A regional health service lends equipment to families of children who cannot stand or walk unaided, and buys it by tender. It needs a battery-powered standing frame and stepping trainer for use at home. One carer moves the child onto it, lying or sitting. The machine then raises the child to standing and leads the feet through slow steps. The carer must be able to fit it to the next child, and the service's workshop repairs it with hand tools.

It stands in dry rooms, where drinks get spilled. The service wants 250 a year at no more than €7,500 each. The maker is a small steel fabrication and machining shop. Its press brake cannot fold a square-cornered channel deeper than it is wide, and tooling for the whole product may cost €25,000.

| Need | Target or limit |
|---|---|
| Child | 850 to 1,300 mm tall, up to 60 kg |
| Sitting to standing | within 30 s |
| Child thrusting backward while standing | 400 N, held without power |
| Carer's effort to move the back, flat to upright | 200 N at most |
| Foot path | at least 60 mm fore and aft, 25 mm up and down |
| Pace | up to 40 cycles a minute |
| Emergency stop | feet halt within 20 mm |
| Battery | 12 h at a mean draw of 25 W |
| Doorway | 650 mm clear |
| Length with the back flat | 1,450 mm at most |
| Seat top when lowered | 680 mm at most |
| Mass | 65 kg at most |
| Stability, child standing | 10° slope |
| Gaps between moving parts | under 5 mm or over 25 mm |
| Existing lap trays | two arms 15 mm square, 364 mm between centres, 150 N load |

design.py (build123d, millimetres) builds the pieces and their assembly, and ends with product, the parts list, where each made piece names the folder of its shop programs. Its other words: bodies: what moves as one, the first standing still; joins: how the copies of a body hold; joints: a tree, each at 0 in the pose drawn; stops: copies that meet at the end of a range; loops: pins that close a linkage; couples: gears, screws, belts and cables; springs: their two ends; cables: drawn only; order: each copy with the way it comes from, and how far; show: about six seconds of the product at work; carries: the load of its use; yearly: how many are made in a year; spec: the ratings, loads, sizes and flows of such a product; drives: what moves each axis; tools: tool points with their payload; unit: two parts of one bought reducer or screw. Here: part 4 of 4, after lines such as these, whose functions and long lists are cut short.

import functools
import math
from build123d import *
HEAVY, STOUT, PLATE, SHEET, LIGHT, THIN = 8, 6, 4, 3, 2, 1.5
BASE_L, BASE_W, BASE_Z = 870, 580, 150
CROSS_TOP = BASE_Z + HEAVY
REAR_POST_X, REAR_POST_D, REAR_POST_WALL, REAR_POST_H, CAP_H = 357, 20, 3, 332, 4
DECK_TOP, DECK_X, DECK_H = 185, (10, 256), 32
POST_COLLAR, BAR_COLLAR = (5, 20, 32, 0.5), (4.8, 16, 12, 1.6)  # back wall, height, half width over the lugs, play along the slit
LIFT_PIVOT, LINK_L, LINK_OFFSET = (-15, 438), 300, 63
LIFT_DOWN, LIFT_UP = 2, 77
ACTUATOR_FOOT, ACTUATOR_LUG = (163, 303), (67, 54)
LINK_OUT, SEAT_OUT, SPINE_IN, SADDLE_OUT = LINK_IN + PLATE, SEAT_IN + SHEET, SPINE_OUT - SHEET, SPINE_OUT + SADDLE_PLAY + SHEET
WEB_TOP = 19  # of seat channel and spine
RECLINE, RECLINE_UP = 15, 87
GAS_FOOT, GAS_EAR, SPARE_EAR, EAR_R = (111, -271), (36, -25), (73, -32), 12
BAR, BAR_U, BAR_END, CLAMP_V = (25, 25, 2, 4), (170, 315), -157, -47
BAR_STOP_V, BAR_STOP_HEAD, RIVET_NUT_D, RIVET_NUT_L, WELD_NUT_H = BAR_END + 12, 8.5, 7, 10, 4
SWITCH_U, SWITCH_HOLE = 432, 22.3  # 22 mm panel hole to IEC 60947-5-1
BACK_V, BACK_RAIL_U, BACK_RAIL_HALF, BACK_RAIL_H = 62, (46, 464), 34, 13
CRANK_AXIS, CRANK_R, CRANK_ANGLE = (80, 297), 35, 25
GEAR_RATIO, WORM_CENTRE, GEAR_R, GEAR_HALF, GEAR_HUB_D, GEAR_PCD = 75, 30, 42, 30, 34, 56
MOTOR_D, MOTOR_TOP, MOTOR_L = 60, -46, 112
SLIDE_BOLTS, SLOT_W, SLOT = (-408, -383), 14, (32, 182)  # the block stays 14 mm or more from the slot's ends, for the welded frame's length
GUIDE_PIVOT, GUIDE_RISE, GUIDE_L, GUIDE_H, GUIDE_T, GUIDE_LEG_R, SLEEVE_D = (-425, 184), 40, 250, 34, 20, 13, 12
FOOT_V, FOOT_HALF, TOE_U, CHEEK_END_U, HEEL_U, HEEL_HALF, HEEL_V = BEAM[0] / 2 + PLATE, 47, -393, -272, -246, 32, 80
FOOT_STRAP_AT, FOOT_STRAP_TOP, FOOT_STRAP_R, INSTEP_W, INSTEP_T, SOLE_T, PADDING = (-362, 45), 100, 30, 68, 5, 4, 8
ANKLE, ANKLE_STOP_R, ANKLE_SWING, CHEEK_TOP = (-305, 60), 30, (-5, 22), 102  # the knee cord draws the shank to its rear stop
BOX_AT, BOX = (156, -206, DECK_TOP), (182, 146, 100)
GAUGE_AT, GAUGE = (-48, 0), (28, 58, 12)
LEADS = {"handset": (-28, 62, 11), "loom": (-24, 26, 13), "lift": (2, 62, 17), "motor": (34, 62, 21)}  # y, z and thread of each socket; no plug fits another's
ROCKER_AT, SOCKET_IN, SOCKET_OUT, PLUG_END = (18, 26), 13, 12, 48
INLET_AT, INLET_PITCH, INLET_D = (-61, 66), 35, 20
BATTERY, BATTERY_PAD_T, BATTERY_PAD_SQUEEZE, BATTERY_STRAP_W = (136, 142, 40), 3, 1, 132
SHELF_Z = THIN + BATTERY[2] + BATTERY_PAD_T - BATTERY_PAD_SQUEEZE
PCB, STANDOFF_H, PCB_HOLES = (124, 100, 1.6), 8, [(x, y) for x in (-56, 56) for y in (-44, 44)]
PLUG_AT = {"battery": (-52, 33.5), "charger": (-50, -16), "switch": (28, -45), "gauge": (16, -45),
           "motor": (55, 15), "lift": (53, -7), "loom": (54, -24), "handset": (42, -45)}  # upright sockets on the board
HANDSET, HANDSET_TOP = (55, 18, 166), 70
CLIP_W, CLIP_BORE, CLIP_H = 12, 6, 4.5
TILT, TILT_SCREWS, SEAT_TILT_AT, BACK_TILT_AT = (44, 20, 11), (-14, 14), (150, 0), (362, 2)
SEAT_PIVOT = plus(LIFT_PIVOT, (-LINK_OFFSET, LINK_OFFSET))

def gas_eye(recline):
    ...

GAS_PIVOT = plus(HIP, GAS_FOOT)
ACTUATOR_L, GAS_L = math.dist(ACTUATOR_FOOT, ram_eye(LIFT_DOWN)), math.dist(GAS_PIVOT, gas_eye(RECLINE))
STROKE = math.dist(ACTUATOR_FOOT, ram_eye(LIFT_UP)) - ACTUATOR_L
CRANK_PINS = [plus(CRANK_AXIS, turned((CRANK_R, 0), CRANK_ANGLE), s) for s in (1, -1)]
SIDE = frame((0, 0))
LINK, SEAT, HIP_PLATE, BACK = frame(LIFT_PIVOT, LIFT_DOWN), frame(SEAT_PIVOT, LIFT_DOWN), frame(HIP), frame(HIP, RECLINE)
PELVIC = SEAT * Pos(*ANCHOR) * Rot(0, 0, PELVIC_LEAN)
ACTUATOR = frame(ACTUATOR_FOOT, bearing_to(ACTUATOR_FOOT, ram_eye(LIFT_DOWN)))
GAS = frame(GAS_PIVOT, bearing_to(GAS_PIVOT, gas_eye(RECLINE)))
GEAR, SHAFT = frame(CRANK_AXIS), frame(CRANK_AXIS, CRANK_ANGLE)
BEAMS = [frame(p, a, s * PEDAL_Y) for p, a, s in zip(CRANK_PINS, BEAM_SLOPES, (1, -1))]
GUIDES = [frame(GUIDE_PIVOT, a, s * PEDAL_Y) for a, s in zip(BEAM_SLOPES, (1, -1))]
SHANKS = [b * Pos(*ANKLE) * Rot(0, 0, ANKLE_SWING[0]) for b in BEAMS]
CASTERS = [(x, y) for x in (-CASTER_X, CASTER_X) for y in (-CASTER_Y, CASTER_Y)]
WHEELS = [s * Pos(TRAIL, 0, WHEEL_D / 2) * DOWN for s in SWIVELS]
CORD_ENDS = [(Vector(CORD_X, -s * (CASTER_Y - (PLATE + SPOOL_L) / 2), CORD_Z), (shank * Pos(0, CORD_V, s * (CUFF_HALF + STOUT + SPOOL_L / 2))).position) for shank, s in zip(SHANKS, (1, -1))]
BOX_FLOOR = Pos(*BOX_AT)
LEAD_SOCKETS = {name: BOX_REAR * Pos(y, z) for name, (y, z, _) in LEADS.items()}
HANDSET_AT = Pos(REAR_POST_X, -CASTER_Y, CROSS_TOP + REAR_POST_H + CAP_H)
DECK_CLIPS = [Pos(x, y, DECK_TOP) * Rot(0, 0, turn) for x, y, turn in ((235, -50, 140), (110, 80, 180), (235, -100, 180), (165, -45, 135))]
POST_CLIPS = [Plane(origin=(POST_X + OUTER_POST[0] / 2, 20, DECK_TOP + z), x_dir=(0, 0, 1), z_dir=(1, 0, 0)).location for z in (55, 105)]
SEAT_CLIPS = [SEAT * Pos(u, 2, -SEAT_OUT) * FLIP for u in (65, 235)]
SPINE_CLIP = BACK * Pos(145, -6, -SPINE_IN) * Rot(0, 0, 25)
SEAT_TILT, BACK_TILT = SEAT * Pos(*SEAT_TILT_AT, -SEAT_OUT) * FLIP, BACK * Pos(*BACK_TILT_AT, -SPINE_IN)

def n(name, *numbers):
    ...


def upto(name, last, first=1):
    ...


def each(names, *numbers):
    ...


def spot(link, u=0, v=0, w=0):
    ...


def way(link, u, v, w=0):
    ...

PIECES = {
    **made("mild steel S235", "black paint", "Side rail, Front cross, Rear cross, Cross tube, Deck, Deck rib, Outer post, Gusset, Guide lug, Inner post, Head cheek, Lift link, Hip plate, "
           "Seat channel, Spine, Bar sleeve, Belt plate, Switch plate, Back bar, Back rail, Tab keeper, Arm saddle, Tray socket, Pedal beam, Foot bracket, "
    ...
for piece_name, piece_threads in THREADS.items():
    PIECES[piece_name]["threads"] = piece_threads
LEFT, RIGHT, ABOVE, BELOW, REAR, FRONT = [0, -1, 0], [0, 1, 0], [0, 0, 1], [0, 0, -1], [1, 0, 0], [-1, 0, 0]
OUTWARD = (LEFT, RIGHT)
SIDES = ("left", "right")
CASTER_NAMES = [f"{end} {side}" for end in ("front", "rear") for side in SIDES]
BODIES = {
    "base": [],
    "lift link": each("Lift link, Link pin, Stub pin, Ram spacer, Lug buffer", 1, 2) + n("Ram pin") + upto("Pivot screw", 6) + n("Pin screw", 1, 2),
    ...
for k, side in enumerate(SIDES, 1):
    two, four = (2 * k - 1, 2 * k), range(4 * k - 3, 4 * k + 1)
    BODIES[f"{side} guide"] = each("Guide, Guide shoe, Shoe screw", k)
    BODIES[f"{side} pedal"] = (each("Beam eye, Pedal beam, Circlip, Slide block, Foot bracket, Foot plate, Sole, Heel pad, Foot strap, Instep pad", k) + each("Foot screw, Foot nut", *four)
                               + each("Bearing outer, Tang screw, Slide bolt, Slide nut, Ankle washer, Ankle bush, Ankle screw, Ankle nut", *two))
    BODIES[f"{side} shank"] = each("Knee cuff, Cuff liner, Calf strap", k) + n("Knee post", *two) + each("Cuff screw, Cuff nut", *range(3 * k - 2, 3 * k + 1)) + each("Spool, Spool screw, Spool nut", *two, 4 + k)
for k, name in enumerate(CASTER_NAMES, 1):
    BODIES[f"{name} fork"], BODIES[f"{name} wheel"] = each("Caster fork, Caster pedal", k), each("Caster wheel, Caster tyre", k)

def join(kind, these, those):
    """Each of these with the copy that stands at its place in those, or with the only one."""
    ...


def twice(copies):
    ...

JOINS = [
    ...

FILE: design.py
    *join("weld", n("Back bar", 1, 2), n("Back rail")), *join("weld", n("Arm saddle") + n("Tray socket", 1, 2), n("Arm yoke")),
    *join("weld", each("Foot bracket, Weld nut", 1, 2), each("Pedal beam, Tray socket", 1, 2)), *join("crimp", n("Rivet nut", 1, 2), n("Back bar", 1, 2)),
    *join("clamp", n("Post collar"), n("Inner post")), *join("clamp", n("Crank", 1, 2), n("Output shaft")), *join("clamp", n("Cross strap", 1, 1), n("Shoulder strap", 1, 2)),
    *[j for name in ("Link bush", "Seat bush") for j in join("press", upto(name, 4), each("Head cheek, Hip plate", 1, 2))],
    *join("press", n("Spine bush", 1, 2), n("Spine")), *join("press", each("Post cap, Bar plug", 1, 2) + n("Post plug"), each("Rear post, Back bar", 1, 2) + n("Inner post")),
    *join("press", upto("Bearing outer", 4), twice(n("Beam eye", 1, 2))),
    *join("press", upto("Clinch nut M6", 4) + upto("Clinch nut M5", 8, 3), n("Deck")), *join("press", n("Clinch nut M5", 1, 2), n("Back rail")),
    *join("press", upto("Clinch nut M4", 4), n("Box tray")), *join("press", upto("Standoff", 4), n("Battery strap")),
    *join("press", upto("T-nut", 4), n("Seat board")), *join("press", upto("T-nut", 16, 5), n("Back board")),  # driven in, and held by their prongs
    *join("press", upto("T-nut", 19, 17), n("Arm board", 1)), *join("press", upto("T-nut", 22, 20), n("Arm board", 2)),
    *join("glue", each("Seat foam, Back foam, Left arm foam, Right arm foam"), each("Seat board, Back board") + n("Arm board", 1, 2)),
    *join("sew", each("Seat cover, Back cover, Left arm cover, Right arm cover"), each("Seat lining, Back lining") + n("Arm lining", 1, 2)),
    *join("sew", each("Seat piping, Back piping, Arm piping", 1, 2), twice(each("Seat cover, Back cover")) + each("Left arm cover, Right arm cover")),
    *join("glue", each("Pelvic belt, Pelvic flap, Chest belt, Chest flap"), each("Pelvic band, Pelvic flap band, Chest band, Chest flap band")),
    *join("sew", each("Pelvic hook tape, Pelvic loop tape, Chest hook tape, Chest loop tape"), each("Pelvic band, Pelvic flap band, Chest band, Chest flap band")),
    *join("sew", each("Pelvic binding, Chest binding") + n("Box stitch", 1, 2), each("Pelvic flap band, Chest flap band") + n("Pelvic strap", 1, 2)),
    *join("sew", each("Pelvic strap, Chest tab", 1, 2), each("Pelvic band, Pelvic flap band, Chest band, Chest flap band")), *join("sew", n("Instep pad", 1, 2), n("Foot strap", 1, 2)),
    *join("glue", each("Sole, Heel pad", 1, 2), n("Foot plate", 1, 2, 1, 2)), *join("glue", n("Cuff liner", 1, 2), n("Knee cuff", 1, 2)),
    *join("glue", upto("Cable clip", 9), twice(each("Deck, Deck, Outer post, Seat channel")) + n("Spine")),
    *join("glue", n("Lug buffer", 1, 2), n("Lift link", 1, 2)), *join("glue", n("Battery gauge"), n("Box lid")),
    *join("glue", n("Battery pad"), n("Battery strap")), *join("snap", n("Main switch"), n("Box tray")), *join("rests", n("Handset"), n("Post cap")),
]


def hinge(name, on, moves, link, span=None, **more):
    return {"name": name, "type": "hinge", "on": on, "moves": moves, "at": spot(link), "axis": LEFT, **({"range": span} if span else {}), **more}


def slide(name, on, moves, link, span, **more):
    return {"name": name, "type": "slide", "on": on, "moves": moves, "at": spot(link), "axis": way(link, 1, 0), "range": [round(s, 2) for s in span], **more}


def beam_reach(distance):
    return math.sqrt(distance ** 2 - GUIDE_RISE ** 2)


LIFT, UPRIGHT = LIFT_UP - LIFT_DOWN, RECLINE_UP - RECLINE
CRANK_TO_GUIDE = math.dist(CRANK_AXIS, GUIDE_PIVOT)
BACK_DEPTH = (WEB_TOP + SHEET + HEAVY + BACK_RAIL_H - BACK_V, CLAMP_V - BAR_COLLAR[1] / 2 - BAR_STOP_V - BAR_STOP_HEAD / 2)
JOINTS = [
    hinge("lift", "base", "lift link", LINK, [0, LIFT], after={"recline": UPRIGHT}),
    hinge("seat tilt", "base", "seat", SEAT),
    hinge("belt swing", "seat", "pelvic belt", PELVIC, slack=True),
    hinge("hip level", "lift link", "hip", LINK * Pos(LINK_L, 0)),
    hinge("actuator swing", "base", "actuator", ACTUATOR),
    slide("stroke", "actuator", "ram", ACTUATOR, [0, STROKE + 0.5]),
    hinge("recline", "hip", "back", BACK, [-RECLINE, UPRIGHT], holds_by=each("Gas cylinder, Gas rod")),
    slide("back depth", "back", "backrest", BACK * Pos(BAR_U[0], 0) * Rot(0, 0, 90), BACK_DEPTH, holds_by=each("Bar collar, Back bar")),
    hinge("gas swing", "hip", "gas cylinder", GAS),
    slide("gas stroke", "gas cylinder", "gas rod", GAS, [math.dist(GAS_PIVOT, gas_eye(a)) - GAS_L + over for a, over in ((0, -0.5), (RECLINE_UP, 0.5))]),
    hinge("step", "base", "cranks", GEAR),
    {"name": "motor", "type": "hinge", "on": "base", "moves": "rotor", "at": spot(GEAR, -WORM_CENTRE), "axis": ABOVE},
]
for k, side in enumerate(SIDES):
    drawn = beam_reach(math.dist(CRANK_PINS[k], GUIDE_PIVOT))
    JOINTS += [
        hinge(f"{side} rock", "base", f"{side} guide", GUIDES[k]),
        slide(f"{side} stride", f"{side} guide", f"{side} pedal", BEAMS[k] * Pos(SLIDE_BOLTS[0], 0), [beam_reach(CRANK_TO_GUIDE + s * (CRANK_R + 0.5)) - drawn for s in (-1, 1)]),
        hinge(f"{side} ankle", f"{side} pedal", f"{side} shank", SHANKS[k], [a - ANKLE_SWING[0] for a in ANKLE_SWING]),
    ]
for name, (x, y), wheel in zip(CASTER_NAMES, CASTERS, WHEELS):
    JOINTS += [{"name": f"{name} swivel", "type": "hinge", "on": "base", "moves": f"{name} fork", "at": [x, y, BASE_Z - 20], "axis": ABOVE},
               hinge(f"{name} roll", f"{name} fork", f"{name} wheel", wheel, axis=way(wheel, 0, 0, 1))]


def put(copies, come=None, travel=30, **more):
    return {"put": copies, **({"from": come, "travel": travel} if come else {}), **more}


def left_right(name, first, travel=30, ways=OUTWARD):
    """A left copy and the right one after it, each from its own side."""
    return [put(n(name, first + k), ways[k], travel) for k in (0, 1)]


def group(name, *steps):
    return {"group": name, "steps": list(steps)}


def pad(name, board, nuts, foam, cover, lining, face, *more):
    return group(name, put(board), put(nuts, face), put(foam, face), put(cover, face, 130), put(lining, [-c for c in face]), *more)


def threaded(copies):
    return put(copies, in_place="threaded")


def for_leads(part):
    return [f"{name.title()} {part}-1" for name in LEADS]


INWARD = OUTWARD[::-1]
SEAT_UP, SEAT_UNDER, BACK_UP, BACK_UNDER = way(SEAT, 0, 1), way(SEAT, 0, -1), way(BACK, 0, 1), way(BACK, 0, -1)
OVER_LAP = way(PELVIC, 0, 1)
ORDER = [
    # the welded base
    put(n("Cross tube")), put(n("Outer post"), ABOVE), put(n("Gusset", 1, 2), ABOVE, 150),
    put(n("Post collar"), ABOVE), group("deck", put(n("Deck")), put(n("Deck rib", 1, 2), BELOW, 40), put(upto("Clinch nut M6", 4) + upto("Clinch nut M5", 8, 3), BELOW, 40)),
    put(n("Side rail", 1), LEFT), put(n("Side rail", 2), RIGHT), put(["@deck"], REAR, 300), put(n("Front cross"), BELOW), put(n("Rear cross"), BELOW),
    put(upto("Guide lug", 4), ABOVE), put(n("Rear post", 1, 2), ABOVE), put(n("Cord lug", 1, 2), FRONT), put(n("Post cap", 1, 2), ABOVE),
    *[put(each("Caster stem, Caster fork, Caster pedal, Caster wheel, Caster tyre", k), BELOW, 40) for k in (1, 2, 3, 4)],
    *[put(upto(name, 4), ABOVE, 40) for name in ("Caster washer", "Spring washer", "Caster nut")],
    put(upto("Cable clip", 4), ABOVE), put(n("Cable clip", 5, 6), REAR),
    # stepping drive
    group("drive", put(each("Gear case, Motor can, Motor rotor, Output shaft")), *left_right("Drive stand", 1, 60), put(upto("Stand screw", 4), LEFT, 60), put(upto("Stand screw", 8, 5), RIGHT, 60)),
    put(["@drive"], ABOVE, 80), put(upto("Deck screw", 4), ABOVE), put(n("Key", 1, 2), way(SHAFT, 0, 1), 20),
    *[step for k in (1, 2) for step in (group(f"crank {k}", put(n("Crank", k)), put(n("Crank pin", k), OUTWARD[k - 1])), put([f"@crank {k}"], OUTWARD[k - 1]), put(n("Crank screw", k), way(SHAFT, 0, 1)))],
    group("head", put(n("Inner post")), *left_right("Head cheek", 1), put(n("Post plug"), ABOVE, 110),
          *left_right("Link bush", 1), *left_right("Seat bush", 1), put(n("Link pin", 1), LEFT, 85)),
    put(["@head"], ABOVE, 170), put(n("Post bolt"), LEFT, 90), put(n("Post nut"), RIGHT), put(n("Post knob"), LEFT, 55),
]
for k, side in enumerate(SIDES, 1):
    first, out, inside, beam = 2 * k - 1, OUTWARD[k - 1], INWARD[k - 1], BEAMS[k - 1]
    up, under, ahead = way(beam, 0, 1), way(beam, 0, -1), way(beam, -1, 0)
    ORDER += [
        group(f"{side} eye", put(n("Beam eye", k)), *[put(each("Bearing inner, Bearing outer", b), out) for b in (first, first + 1)], put(n("Circlip", k), out)),
        group(f"{side} beam", put(n("Pedal beam", k)), put(n("Foot bracket", k), up), put([f"@{side} eye"], way(beam, 1, 0), 60), put(n("Tang screw", first, first + 1), inside)),
        group(f"{side} knee", put(n("Knee cuff", k)), *left_right("Knee post", first), *left_right("Cuff screw", 3 * k - 2, 25, INWARD), *left_right("Cuff nut", 3 * k - 2),
              put(n("Cuff screw", 3 * k), out, 25), put(n("Cuff nut", 3 * k), inside), put(n("Spool screw", 4 + k), inside), put(n("Cuff liner", k), way(SHANKS[k - 1], 0, 1), 80), threaded(n("Calf strap", k))),
        group(f"{side} foot", put([f"@{side} beam"]), put(n("Foot plate", k), up), put(upto("Foot screw", 4 * k, 4 * k - 3), up, 90), put(upto("Foot nut", 4 * k, 4 * k - 3), under),
              put(n("Sole", k), up, 90), put(n("Heel pad", k), ahead), *left_right("Ankle washer", first), put([f"@{side} knee"], way(SHANKS[k - 1], 0, 1), 70),
              *left_right("Ankle bush", first), *left_right("Ankle screw", first, 30, INWARD), *left_right("Ankle nut", first),
              *left_right("Spool", first, 15, INWARD), *left_right("Spool screw", first, 30, INWARD), *left_right("Spool nut", first), threaded(n("Foot strap", k)), put(n("Instep pad", k), ahead, 80)),
        put([f"@{side} foot"], out, 30), put(n("Pin cap", k), out), put(n("Crank bolt", k), out, 70), put(n("Crank nut", k), inside, 16),
        group(f"{side} slide", put(n("Guide", k)), put(n("Slide block", k), out), put(n("Guide sleeve", k), out), put(n("Guide shoe", k), way(beam, 1, 0), 40), put(n("Shoe screw", k), way(beam, 1, 0))),
        put([f"@{side} slide"], ahead, 300),
        put(n("Fork bolt", k), out, 45), put(n("Fork nut", k), inside), put(n("Slide bolt", first, first + 1), out, 40), put(n("Slide nut", first, first + 1), inside),
    ]
ORDER += [
    # actuator
    group("lifter", put(each("Actuator body, Actuator motor, Actuator ram")), put(n("Ram pin"), LEFT, 60), *left_right("Ram spacer", 1)),
    put(["@lifter"], way(ACTUATOR, 0, -1), 80), put(n("Foot spacer", 1, 2), way(ACTUATOR, -1, 0)), put(n("Foot pin", 1), LEFT, 75), *left_right("Pivot screw", 11),
    # control box
    group("box", put(n("Box tray")), put(n("Clinch nut M4", 1, 2), FRONT, 15), put(n("Clinch nut M4", 3, 4), REAR, 15), put(n("Main switch"), REAR),
          put(for_leads("socket"), FRONT), put(for_leads("socket nut"), REAR)),
    put(["@box"], ABOVE, 110), put(n("Box screw", 5, 6), ABOVE, 110), put(n("Battery"), ABOVE, 110),
    group("shelf", put(n("Battery strap")), put(upto("Standoff", 4), BELOW, 50), put(n("Battery pad"), BELOW, 50)), put(["@shelf"], ABOVE, 110), put(upto("Box screw", 4), ABOVE, 110),
    put(n("Control board"), ABOVE, 60), put(upto("Board screw", 4), ABOVE, 60),
    group("lid", put(n("Box lid")), put(n("Battery gauge"), ABOVE), put(n("Charge inlet"), LEFT), put(n("Inlet screw", 1, 2), LEFT), put(n("Inlet nut", 1, 2), RIGHT, 10)),
    put(["@lid"], ABOVE, 85), put(n("Lid screw", 1, 2), REAR, 15), put(n("Lid screw", 3, 4), FRONT, 15), put(for_leads("plug"), REAR, 15),
    # linkage
    *[group(f"{side} link", put(n("Lift link", k)), put(n("Stub pin", k), INWARD[k - 1]), put(n("Pivot screw", 4 + k), OUTWARD[k - 1]), put(n("Lug buffer", k), way(LINK, 0, 1))) for k, side in enumerate(SIDES, 1)],
    put(["@right link"], RIGHT), put(n("Link pin", 2), LEFT), put(n("Pivot screw", 2, 4) + n("Pin screw", 2), RIGHT),
    *[group(f"clamp {k}", put(n("Bar sleeve", k)), put(n("Bar collar", k), BACK_UNDER)) for k in (1, 2)],
    group("strut", put(each("Gas cylinder, Gas rod, Lever grip")), put(n("Foot pin", 2), LEFT, 60), *left_right("Foot spacer", 3)),
    *[group(f"{side} hip", put(n("Hip plate", k)), put(each("Link bush, Seat bush", k + 2), OUTWARD[k - 1])) for k, side in enumerate(SIDES, 1)],
    group("spine", put(n("Spine")), put(n("Spine ear", 1, 2), BACK_UNDER), put(["@clamp 1"], BACK_UNDER, 50), put(["@clamp 2"], BACK_UNDER, 50), put(n("Belt plate"), BACK_UP), put(n("Switch plate"), BACK_UNDER), *left_right("Spine bush", 1),
          put(each("Stop switch, Stop paddle"), BACK_UNDER), put(n("Switch nut"), BACK_UP, 40), put(n("Spine stud"), BACK_UNDER, 50), put(n("Stud nut"), BACK_UP),
          put(upto("Spine pin", 3), BACK_UNDER), put(n("Tilt switch", 2), BACK_UNDER), put(n("Tilt screw", 3, 4), RIGHT),
          put(n("Cable clip", 9), path=[way(BACK, 0, 0, 5), way(BACK, 0, -35, 5)]), put(["@strut"], way(GAS, -1, 0), 40), put(n("Spine spacer", 1, 2), way(BACK, -1, -1)), put(n("Gas pin"), LEFT, 60),
          *[step for first in (3, 5, 7, 9) for step in left_right("Pin screw", first)], put(["@left hip"], LEFT), put(["@right hip"], RIGHT), *left_right("Pivot screw", 13)),
    put(["@spine"], path=[[0, -15, 0], [0, 0, 320]]), put(["@left link"], LEFT), put(n("Pivot screw", 1, 3) + n("Pin screw", 1), LEFT),
    # seat
    pad("seat pad", n("Seat board"), upto("T-nut", 4), n("Seat foam"), n("Seat cover"), n("Seat lining"), SEAT_UP, *left_right("Seat piping", 1)),
    *[group(f"eye {k}", put(n("Belt eye", k)), threaded(n("Pelvic strap", k))) for k in (1, 2)],
    group("pelvic belt", put(n("Pelvic belt")), put(n("Pelvic band"), OVER_LAP, 150), put(n("Pelvic hook tape"), OVER_LAP, 80), put(["@eye 1"], way(PELVIC, 0, -1), 60), threaded(n("Box stitch", 1))),
    group("pelvic flap", put(n("Pelvic flap band")), put(n("Pelvic flap"), OVER_LAP, 150), put(n("Pelvic loop tape"), way(PELVIC, 0, -1), 150), put(n("Pelvic binding"), LEFT),
          put(["@eye 2"], way(PELVIC, 0, -1), 60), threaded(n("Box stitch", 2))),
    group("seat unit", put(n("Seat channel")), put(n("Belt anchor"), SEAT_UP), put(n("Hip stop"), SEAT_UNDER), put(n("Hip guard"), SEAT_UNDER, 60), put(n("Guard screw", 1, 2), SEAT_UNDER, 70),
          put(n("Cable clip", 7, 8) + n("Tilt switch", 1), RIGHT), put(n("Tilt screw", 1, 2), LEFT, 15),
          put(["@seat pad"], SEAT_UP), put(upto("Pad screw", 4), SEAT_UNDER, 40), *left_right("Belt washer", 1), put(["@pelvic belt"], OVER_LAP, 200), put(["@pelvic flap"], OVER_LAP, 220),
          *left_right("Spool", 9), *left_right("Belt screw", 1), *left_right("Belt nut", 1, 20, INWARD)),
    put(["@seat unit"], path=[way(SEAT, -42, 6), way(SEAT, 0, 120)]), put(n("Seat pin", 1, 2), LEFT, 100), *left_right("Pivot screw", 7), *left_right("Pivot screw", 9),
    # arms and back
    *[pad(f"{side} arm", n("Arm board", k), upto("T-nut", 16 + 3 * k, 14 + 3 * k), n(f"{side.title()} arm foam"), n(f"{side.title()} arm cover"), n("Arm lining", k), OUTWARD[k - 1], put(n("Arm piping", k), OUTWARD[k - 1]))
      for k, side in enumerate(SIDES, 1)],
    group("arms", put(n("Arm yoke")), put(n("Arm saddle"), BACK_UNDER), put(n("Tray socket", 1, 2), way(BACK, -1, 0)), *[put(n(name, 1, 2), way(BACK, -1, 0)) for name in ("Weld nut", "Thumb screw")],
          put(["@left arm"], LEFT), put(["@right arm"], RIGHT), put(upto("Arm screw", 3), RIGHT), put(upto("Arm screw", 6, 4), LEFT)),
    put(["@arms"], BACK_UP, 50), put(n("Saddle pin", 1, 2), LEFT, 65), *left_right("Pin screw", 11), *left_right("Pin screw", 13),
    pad("back pad", n("Back board"), upto("T-nut", 16, 5), n("Back foam"), n("Back cover"), n("Back lining"), BACK_UP, *left_right("Back piping", 1)),
    group("chest", put(n("Chest belt")), put(n("Chest band"), way(BACK, 1, 0), 140), put(n("Chest hook tape"), BACK_UP, 170), put(n("Chest loop tape"), BACK_UP, 170),
          put(n("Chest flap band"), BACK_UP, 170), put(n("Chest flap"), BACK_UP, 170), put(n("Chest binding"), LEFT), *left_right("Chest tab", 1, 20, INWARD)),
    group("backrest", put(n("Back rail")), put(n("Clinch nut M5", 1, 2), BACK_UNDER), put(n("Back bar", 1, 2), BACK_UNDER), *[put(n("Rivet nut", k), way(BACK, s, 0), 15) for k, s in ((1, 1), (2, -1))],
          put(n("Strap bracket"), BACK_UP), put(["@back pad"], BACK_UP), put(n("Shoulder anchor"), BACK_UNDER), put(["@chest"], way(BACK, 1, 0), 330), put(n("Tab keeper", 1, 2), BACK_UNDER), put(upto("Pad screw", 12, 5), BACK_UNDER),
          put(n("Harness buckle", 1, 2) + n("Cross strap"), way(BACK, 1, 0), 330), threaded(n("Shoulder strap", 1, 2) + n("Waist strap")), put(n("Waist keeper"), BACK_UP), put(n("Bracket screw", 1, 2), BACK_UP),
          put(n("Shoulder keeper"), BACK_UNDER), put(n("Harness screw", 1, 2), BACK_UNDER)),
    put(["@backrest"], BACK_UP, 340), *[put(n("Bar stop", k), way(BACK, s, 0), 15) for k, s in ((1, 1), (2, -1))], put(n("Bar plug", 1, 2), BACK_UNDER), put(n("Bar knob", 1, 2), LEFT, 50),
]
for k, side in enumerate(SIDES, 1):
    out, inside = OUTWARD[k - 1], INWARD[k - 1]
    ORDER += [put(n("Spool", 4 + k), out), put(n("Spool nut", 4 + k), out),
              put(n("Spool", 6 + k), inside), put(n("Lug screw", k), inside), put(n("Spool nut", 6 + k), out), threaded(n(f"{side.title()} knee cord"))]
ORDER += [put(each("Handset, Halt key, Start key") + upto("Arrow key", 4), ABOVE, 40)]


def lead(d, *points, finish="black rubber"):
    return {"d": d, "finish": finish, "through": list(points)}


def via(body, link, at, along):
    """A point of a cable's way, in a link's own axes."""
    return [body, spot(link, *at), way(link, *along)]


def clipped(body, *clips):
    return [via(body, place, (0, 0, CLIP_H), (1, 0, 0)) for place in clips]


def over_base(*points):
    """Points over the base, each with the way that the cable runs there."""
    return [via("base", Location(), at, along) for at, along in points]


def in_box(at, along):
    return via("base", BOX_FLOOR, at, along)


def out_of_box(name):
    return via("base", LEAD_SOCKETS[name], (0, 0, PLUG_END), (0, 0, 1))


def into_box(name):
    return via("base", LEAD_SOCKETS[name], (0, 0, -SOCKET_IN), (0, 0, -1))


def at_switch(body, switch, end):
    """Where the loom enters a tilt switch (end -1) or leaves it (end 1)."""
    return via(body, switch, (end * TILT[0] / 2, 5 * (body == "back"), CLIP_H), (1, 0, 0))


def on_board(name, along=0):
    return in_box((PLUG_AT[name][0], PLUG_AT[name][1] + along, SHELF_Z + STANDOFF_H + PCB[2]), BELOW)


BY_PIVOTS = -SEAT_OUT - 8
product = {
    "name": "Home robotic gait trainer for children",
    "yearly": 250,
    "pieces": PIECES,
    "bodies": BODIES,
    "joins": JOINS,
    "joints": JOINTS,
    "loops": [
        {"between": ["seat", "hip"], "at": spot(HIP_PLATE), "axis": LEFT},
        {"between": ["ram", "lift link"], "at": spot(LINK, *ACTUATOR_LUG), "axis": LEFT},
        {"between": ["gas rod", "back"], "at": spot(BACK, *GAS_EAR), "axis": LEFT},
        *[{"between": [f"{side} pedal", "cranks"], "at": spot(beam), "axis": LEFT} for side, beam in zip(SIDES, BEAMS)],
    ],
    "couples": [{"follows": "motor", "drive": "step", "ratio": GEAR_RATIO, "between": each("Motor rotor, Output shaft"), "unit": True}],
    "stops": [{"joint": j["name"], "at": end, "between": n("Spool", 2 * k + 1) + n("Foot plate", k + 1)} for k, side in enumerate(SIDES) for j in JOINTS if j["name"] == f"{side} ankle" for end in j["range"]]
             + [{"joint": "back depth", "at": end, "between": met} for end, met in zip(BACK_DEPTH, (each("Back rail, Arm yoke"), each("Bar stop, Bar collar", 2)))]
             + [{"joint": "recline", "at": -RECLINE, "between": each("Spine, Hip stop")}],
    # Each cord draws its knee straight with 8 to 13 N m about the ankle, and lets it bend as the pedal rises; after 27 degrees the spools stop the shank, and bear a child who sags
    "springs": [{"copy": f"{side.title()} knee cord-1", "from": ["base", spot(Pos(rear))], "to": [f"{side} shank", spot(Pos(front))]} for side, (rear, front) in zip(SIDES, CORD_ENDS)],
    "drives": [
        # 4000 N on a lever of 85 mm, seated, where the load asks 220 N m; the lever shortens to give 115 N m, standing, where it asks 50;
        # at rest there the screw holds 230 N m against the 170 of a child thrusting into the back; the speed is the mean, and the brake is the self-locking screw
        {"joint": "lift", "by": each("Actuator body, Actuator ram"), "rated": 340, "peak": 340, "speed": 3.75, "brake": True},
        {"joint": "step", "by": each("Gear case, Output shaft"), "rated": 20, "peak": 40, "speed": 240},  # 0.48 N m x 75 x 0.56; the whole child on one pedal asks 14 N m, with the slide's friction
    ],
    "tools": [{"on": "Seat channel-1", "at": spot(SEAT, LINK_L), "payload_kg": 60},  # the child's weight acts at the hip, or is shared by the two feet
              *[{"on": sole, "at": spot(beam, ANKLE[0], FOOT_V + SHEET + SOLE_T), "payload_kg": 30} for sole, beam in zip(n("Sole", 1, 2), BEAMS)]],

    # Rails: battery 25.2 V 20 A > 15 A fuse > 30 A stop relay > drive rail, which is charged through 470 ohms before the relay closes, and read to find a welded contact;
    # 0.5 A fuse > main switch > 24 V control rail > battery gauge and 5 V 50 mA. Charger 29.4 V 2 A > diode > 3 A fuse > battery.
    # Step motor: 8.5 A, 17 A peak, from a pulsed low-side switch; two 30 A relays reverse it to back off, and short it at rest, so that it stops within 15 degrees of crank.
    # It and its Hall sensor (5 V) share a cable of 2 x 1.5 + 3 x 0.14 mm2.
    # Lift actuator: 5 A from two reversing relays, 2 x 1 mm2; its end switches are inside it, and its screw locks itself. Both motors' shunts are read, and trip on a jam.
    # Each of the four leads has a shell size of its own, so that no plug fits another's socket.
    # Loom, 5 x 0.14 mm2: the stop button, normally closed, feeds every relay coil and both tilt switches. The back's switch, closed from 77 degrees,
    # feeds the coil that raises the seat; the seat's, closed from 70 degrees, feeds the step relays' coils and gates the pulses. Handset: 5 V and two key ladders, 4 x 0.14 mm2.
    "cables": [
        lead(4.5, out_of_box("handset"), *over_base(((332, -230, 276), (1, 0, 1.3)), ((378, -226, 307), REAR), ((413, -232, 264), BELOW), ((386, -262, 222), (-1, -0.8, 0)), ((REAR_POST_X, -280, 268), ABOVE)),
             via("base", HANDSET_AT, (0, -REAR_POST_D / 2 - 3 - HANDSET[1] / 2, HANDSET_TOP - HANDSET[2] - 12), ABOVE)),
        lead(4, out_of_box("loom"), *over_base(((380, -214, 240), REAR), ((424, -208, 200), BELOW), ((378, -150, CROSS_TOP + 4), (-1, 1, 0)), ((280, -82, DECK_TOP + CLIP_H), (-1, 0.7, 0))),
             *clipped("base", *DECK_CLIPS[:2]), *over_base(((40, 66, DECK_TOP + 8), (-1, -0.8, 0.2))), *clipped("base", *POST_CLIPS), *over_base(((12, 28, 340), (0, 0.5, 1)), ((-48, 50, 420), (-1, 0.15, 1))),
             via("base", SIDE, (*SEAT_PIVOT, BY_PIVOTS), (1, 1.2, 0)), *clipped("seat", SEAT_CLIPS[0]), at_switch("seat", SEAT_TILT, -1)),
        lead(4, at_switch("seat", SEAT_TILT, 1), *clipped("seat", SEAT_CLIPS[1]), via("seat", SEAT, (LINK_L, 0, BY_PIVOTS), (1, 0, 0)),
             via("back", BACK, (60, -16, -42), (1, -0.2, 0.3)), via("back", BACK, (102, -21, -22), (1, 0.2, 0.3)), *clipped("back", SPINE_CLIP),
             via("back", BACK, (188, 7, CLIP_H - SPINE_IN), (1, 0, 0)), at_switch("back", BACK_TILT, -1)),
        lead(4, at_switch("back", BACK_TILT, 1), via("back", BACK, (398, 7, CLIP_H - SPINE_IN), (1, 0, 0)), via("back", BACK, (SWITCH_U - 8, 0, -8), (1, -0.6, 0.8))),
        lead(5, out_of_box("lift"), *over_base(((350, -158, 240), RIGHT), ((296, -76, 238), (-1, 1, 0.3)), ((246, -32, 280), (-0.5, 0.7, 1))), via("actuator", ACTUATOR, (14, -46, 0), (1, 0, 0))),
        lead(6, out_of_box("motor"), *over_base(((324, -136, 222), (0, 1, -0.8)), ((264, -100, DECK_TOP + CLIP_H), FRONT)), *clipped("base", *DECK_CLIPS[2:]), *over_base(((110, 0, 205), (-1, 0, 0.2))),
             via("base", GEAR, (MOTOR_D / 2 - WORM_CENTRE, -88, 0), (-1, 0, 0))),
        *[lead(3, in_box((PLUG_AT["battery"][0] + s * 2.5, 69, THIN + BATTERY[2]), ABOVE), in_box((PLUG_AT["battery"][0] + s * 2.5, 52, 86), LEFT), on_board("battery", -s * 2.5), finish=colour)
          for s, colour in ((1, "red rubber"), (-1, "black rubber"))],
        *[lead(3, into_box(name), in_box((66, (LEADS[name][0] + PLUG_AT[name][1]) / 2, 82), (-1, 0, 1)), on_board(name)) for name in ("handset", "lift", "motor")],
        lead(3, into_box("loom"), in_box((73, -17, 42), ABOVE), in_box((65, -21, 78), (-1, -0.3, 0.6)), on_board("loom")),
        lead(3, in_box((BOX[0] / 2 - 15, ROCKER_AT[0], ROCKER_AT[1] + 2.4), ABOVE), in_box((BOX[0] / 2 - 18, 14, 78), ABOVE), in_box((48, -14, 93), (-1, -1, 0)), on_board("switch")),
        lead(3, in_box((GAUGE_AT[0] + GAUGE[0] / 2, -20, BOX[2] - 6), REAR), in_box((0, -38, 90), (1, -0.5, -0.3)), on_board("gauge")),
        lead(3, in_box((INLET_AT[0], 16 - BOX[1] / 2, INLET_AT[1]), RIGHT), in_box((-55, -31, 78), (0.3, 1, 0)), on_board("charger")),
    ],
    "carries": [{"on": n("Seat cover"), "newtons": 600}, {"on": n("Back cover"), "newtons": 400}, {"on": n("Sole", 1, 2), "newtons": 600}],
    "order": ORDER,
    "show": [{"move": {"recline": UPRIGHT - 9}, "seconds": 1}, {"move": {"lift": LIFT, "belt swing": -50}, "seconds": 1.6}, {"move": {"recline": UPRIGHT}, "seconds": 0.4},
             {"move": {"step": 720}, "seconds": 3.2, "steady": True}],
    "spec": {
        "size": [1200, None, None], "grams": 50000,
        "volts": 25.2, "watts": 25, "run_hours": 12,  # the mean draw of a session
        "loads": [{"joint": "step", "newton_metres": 40}],
    },
}
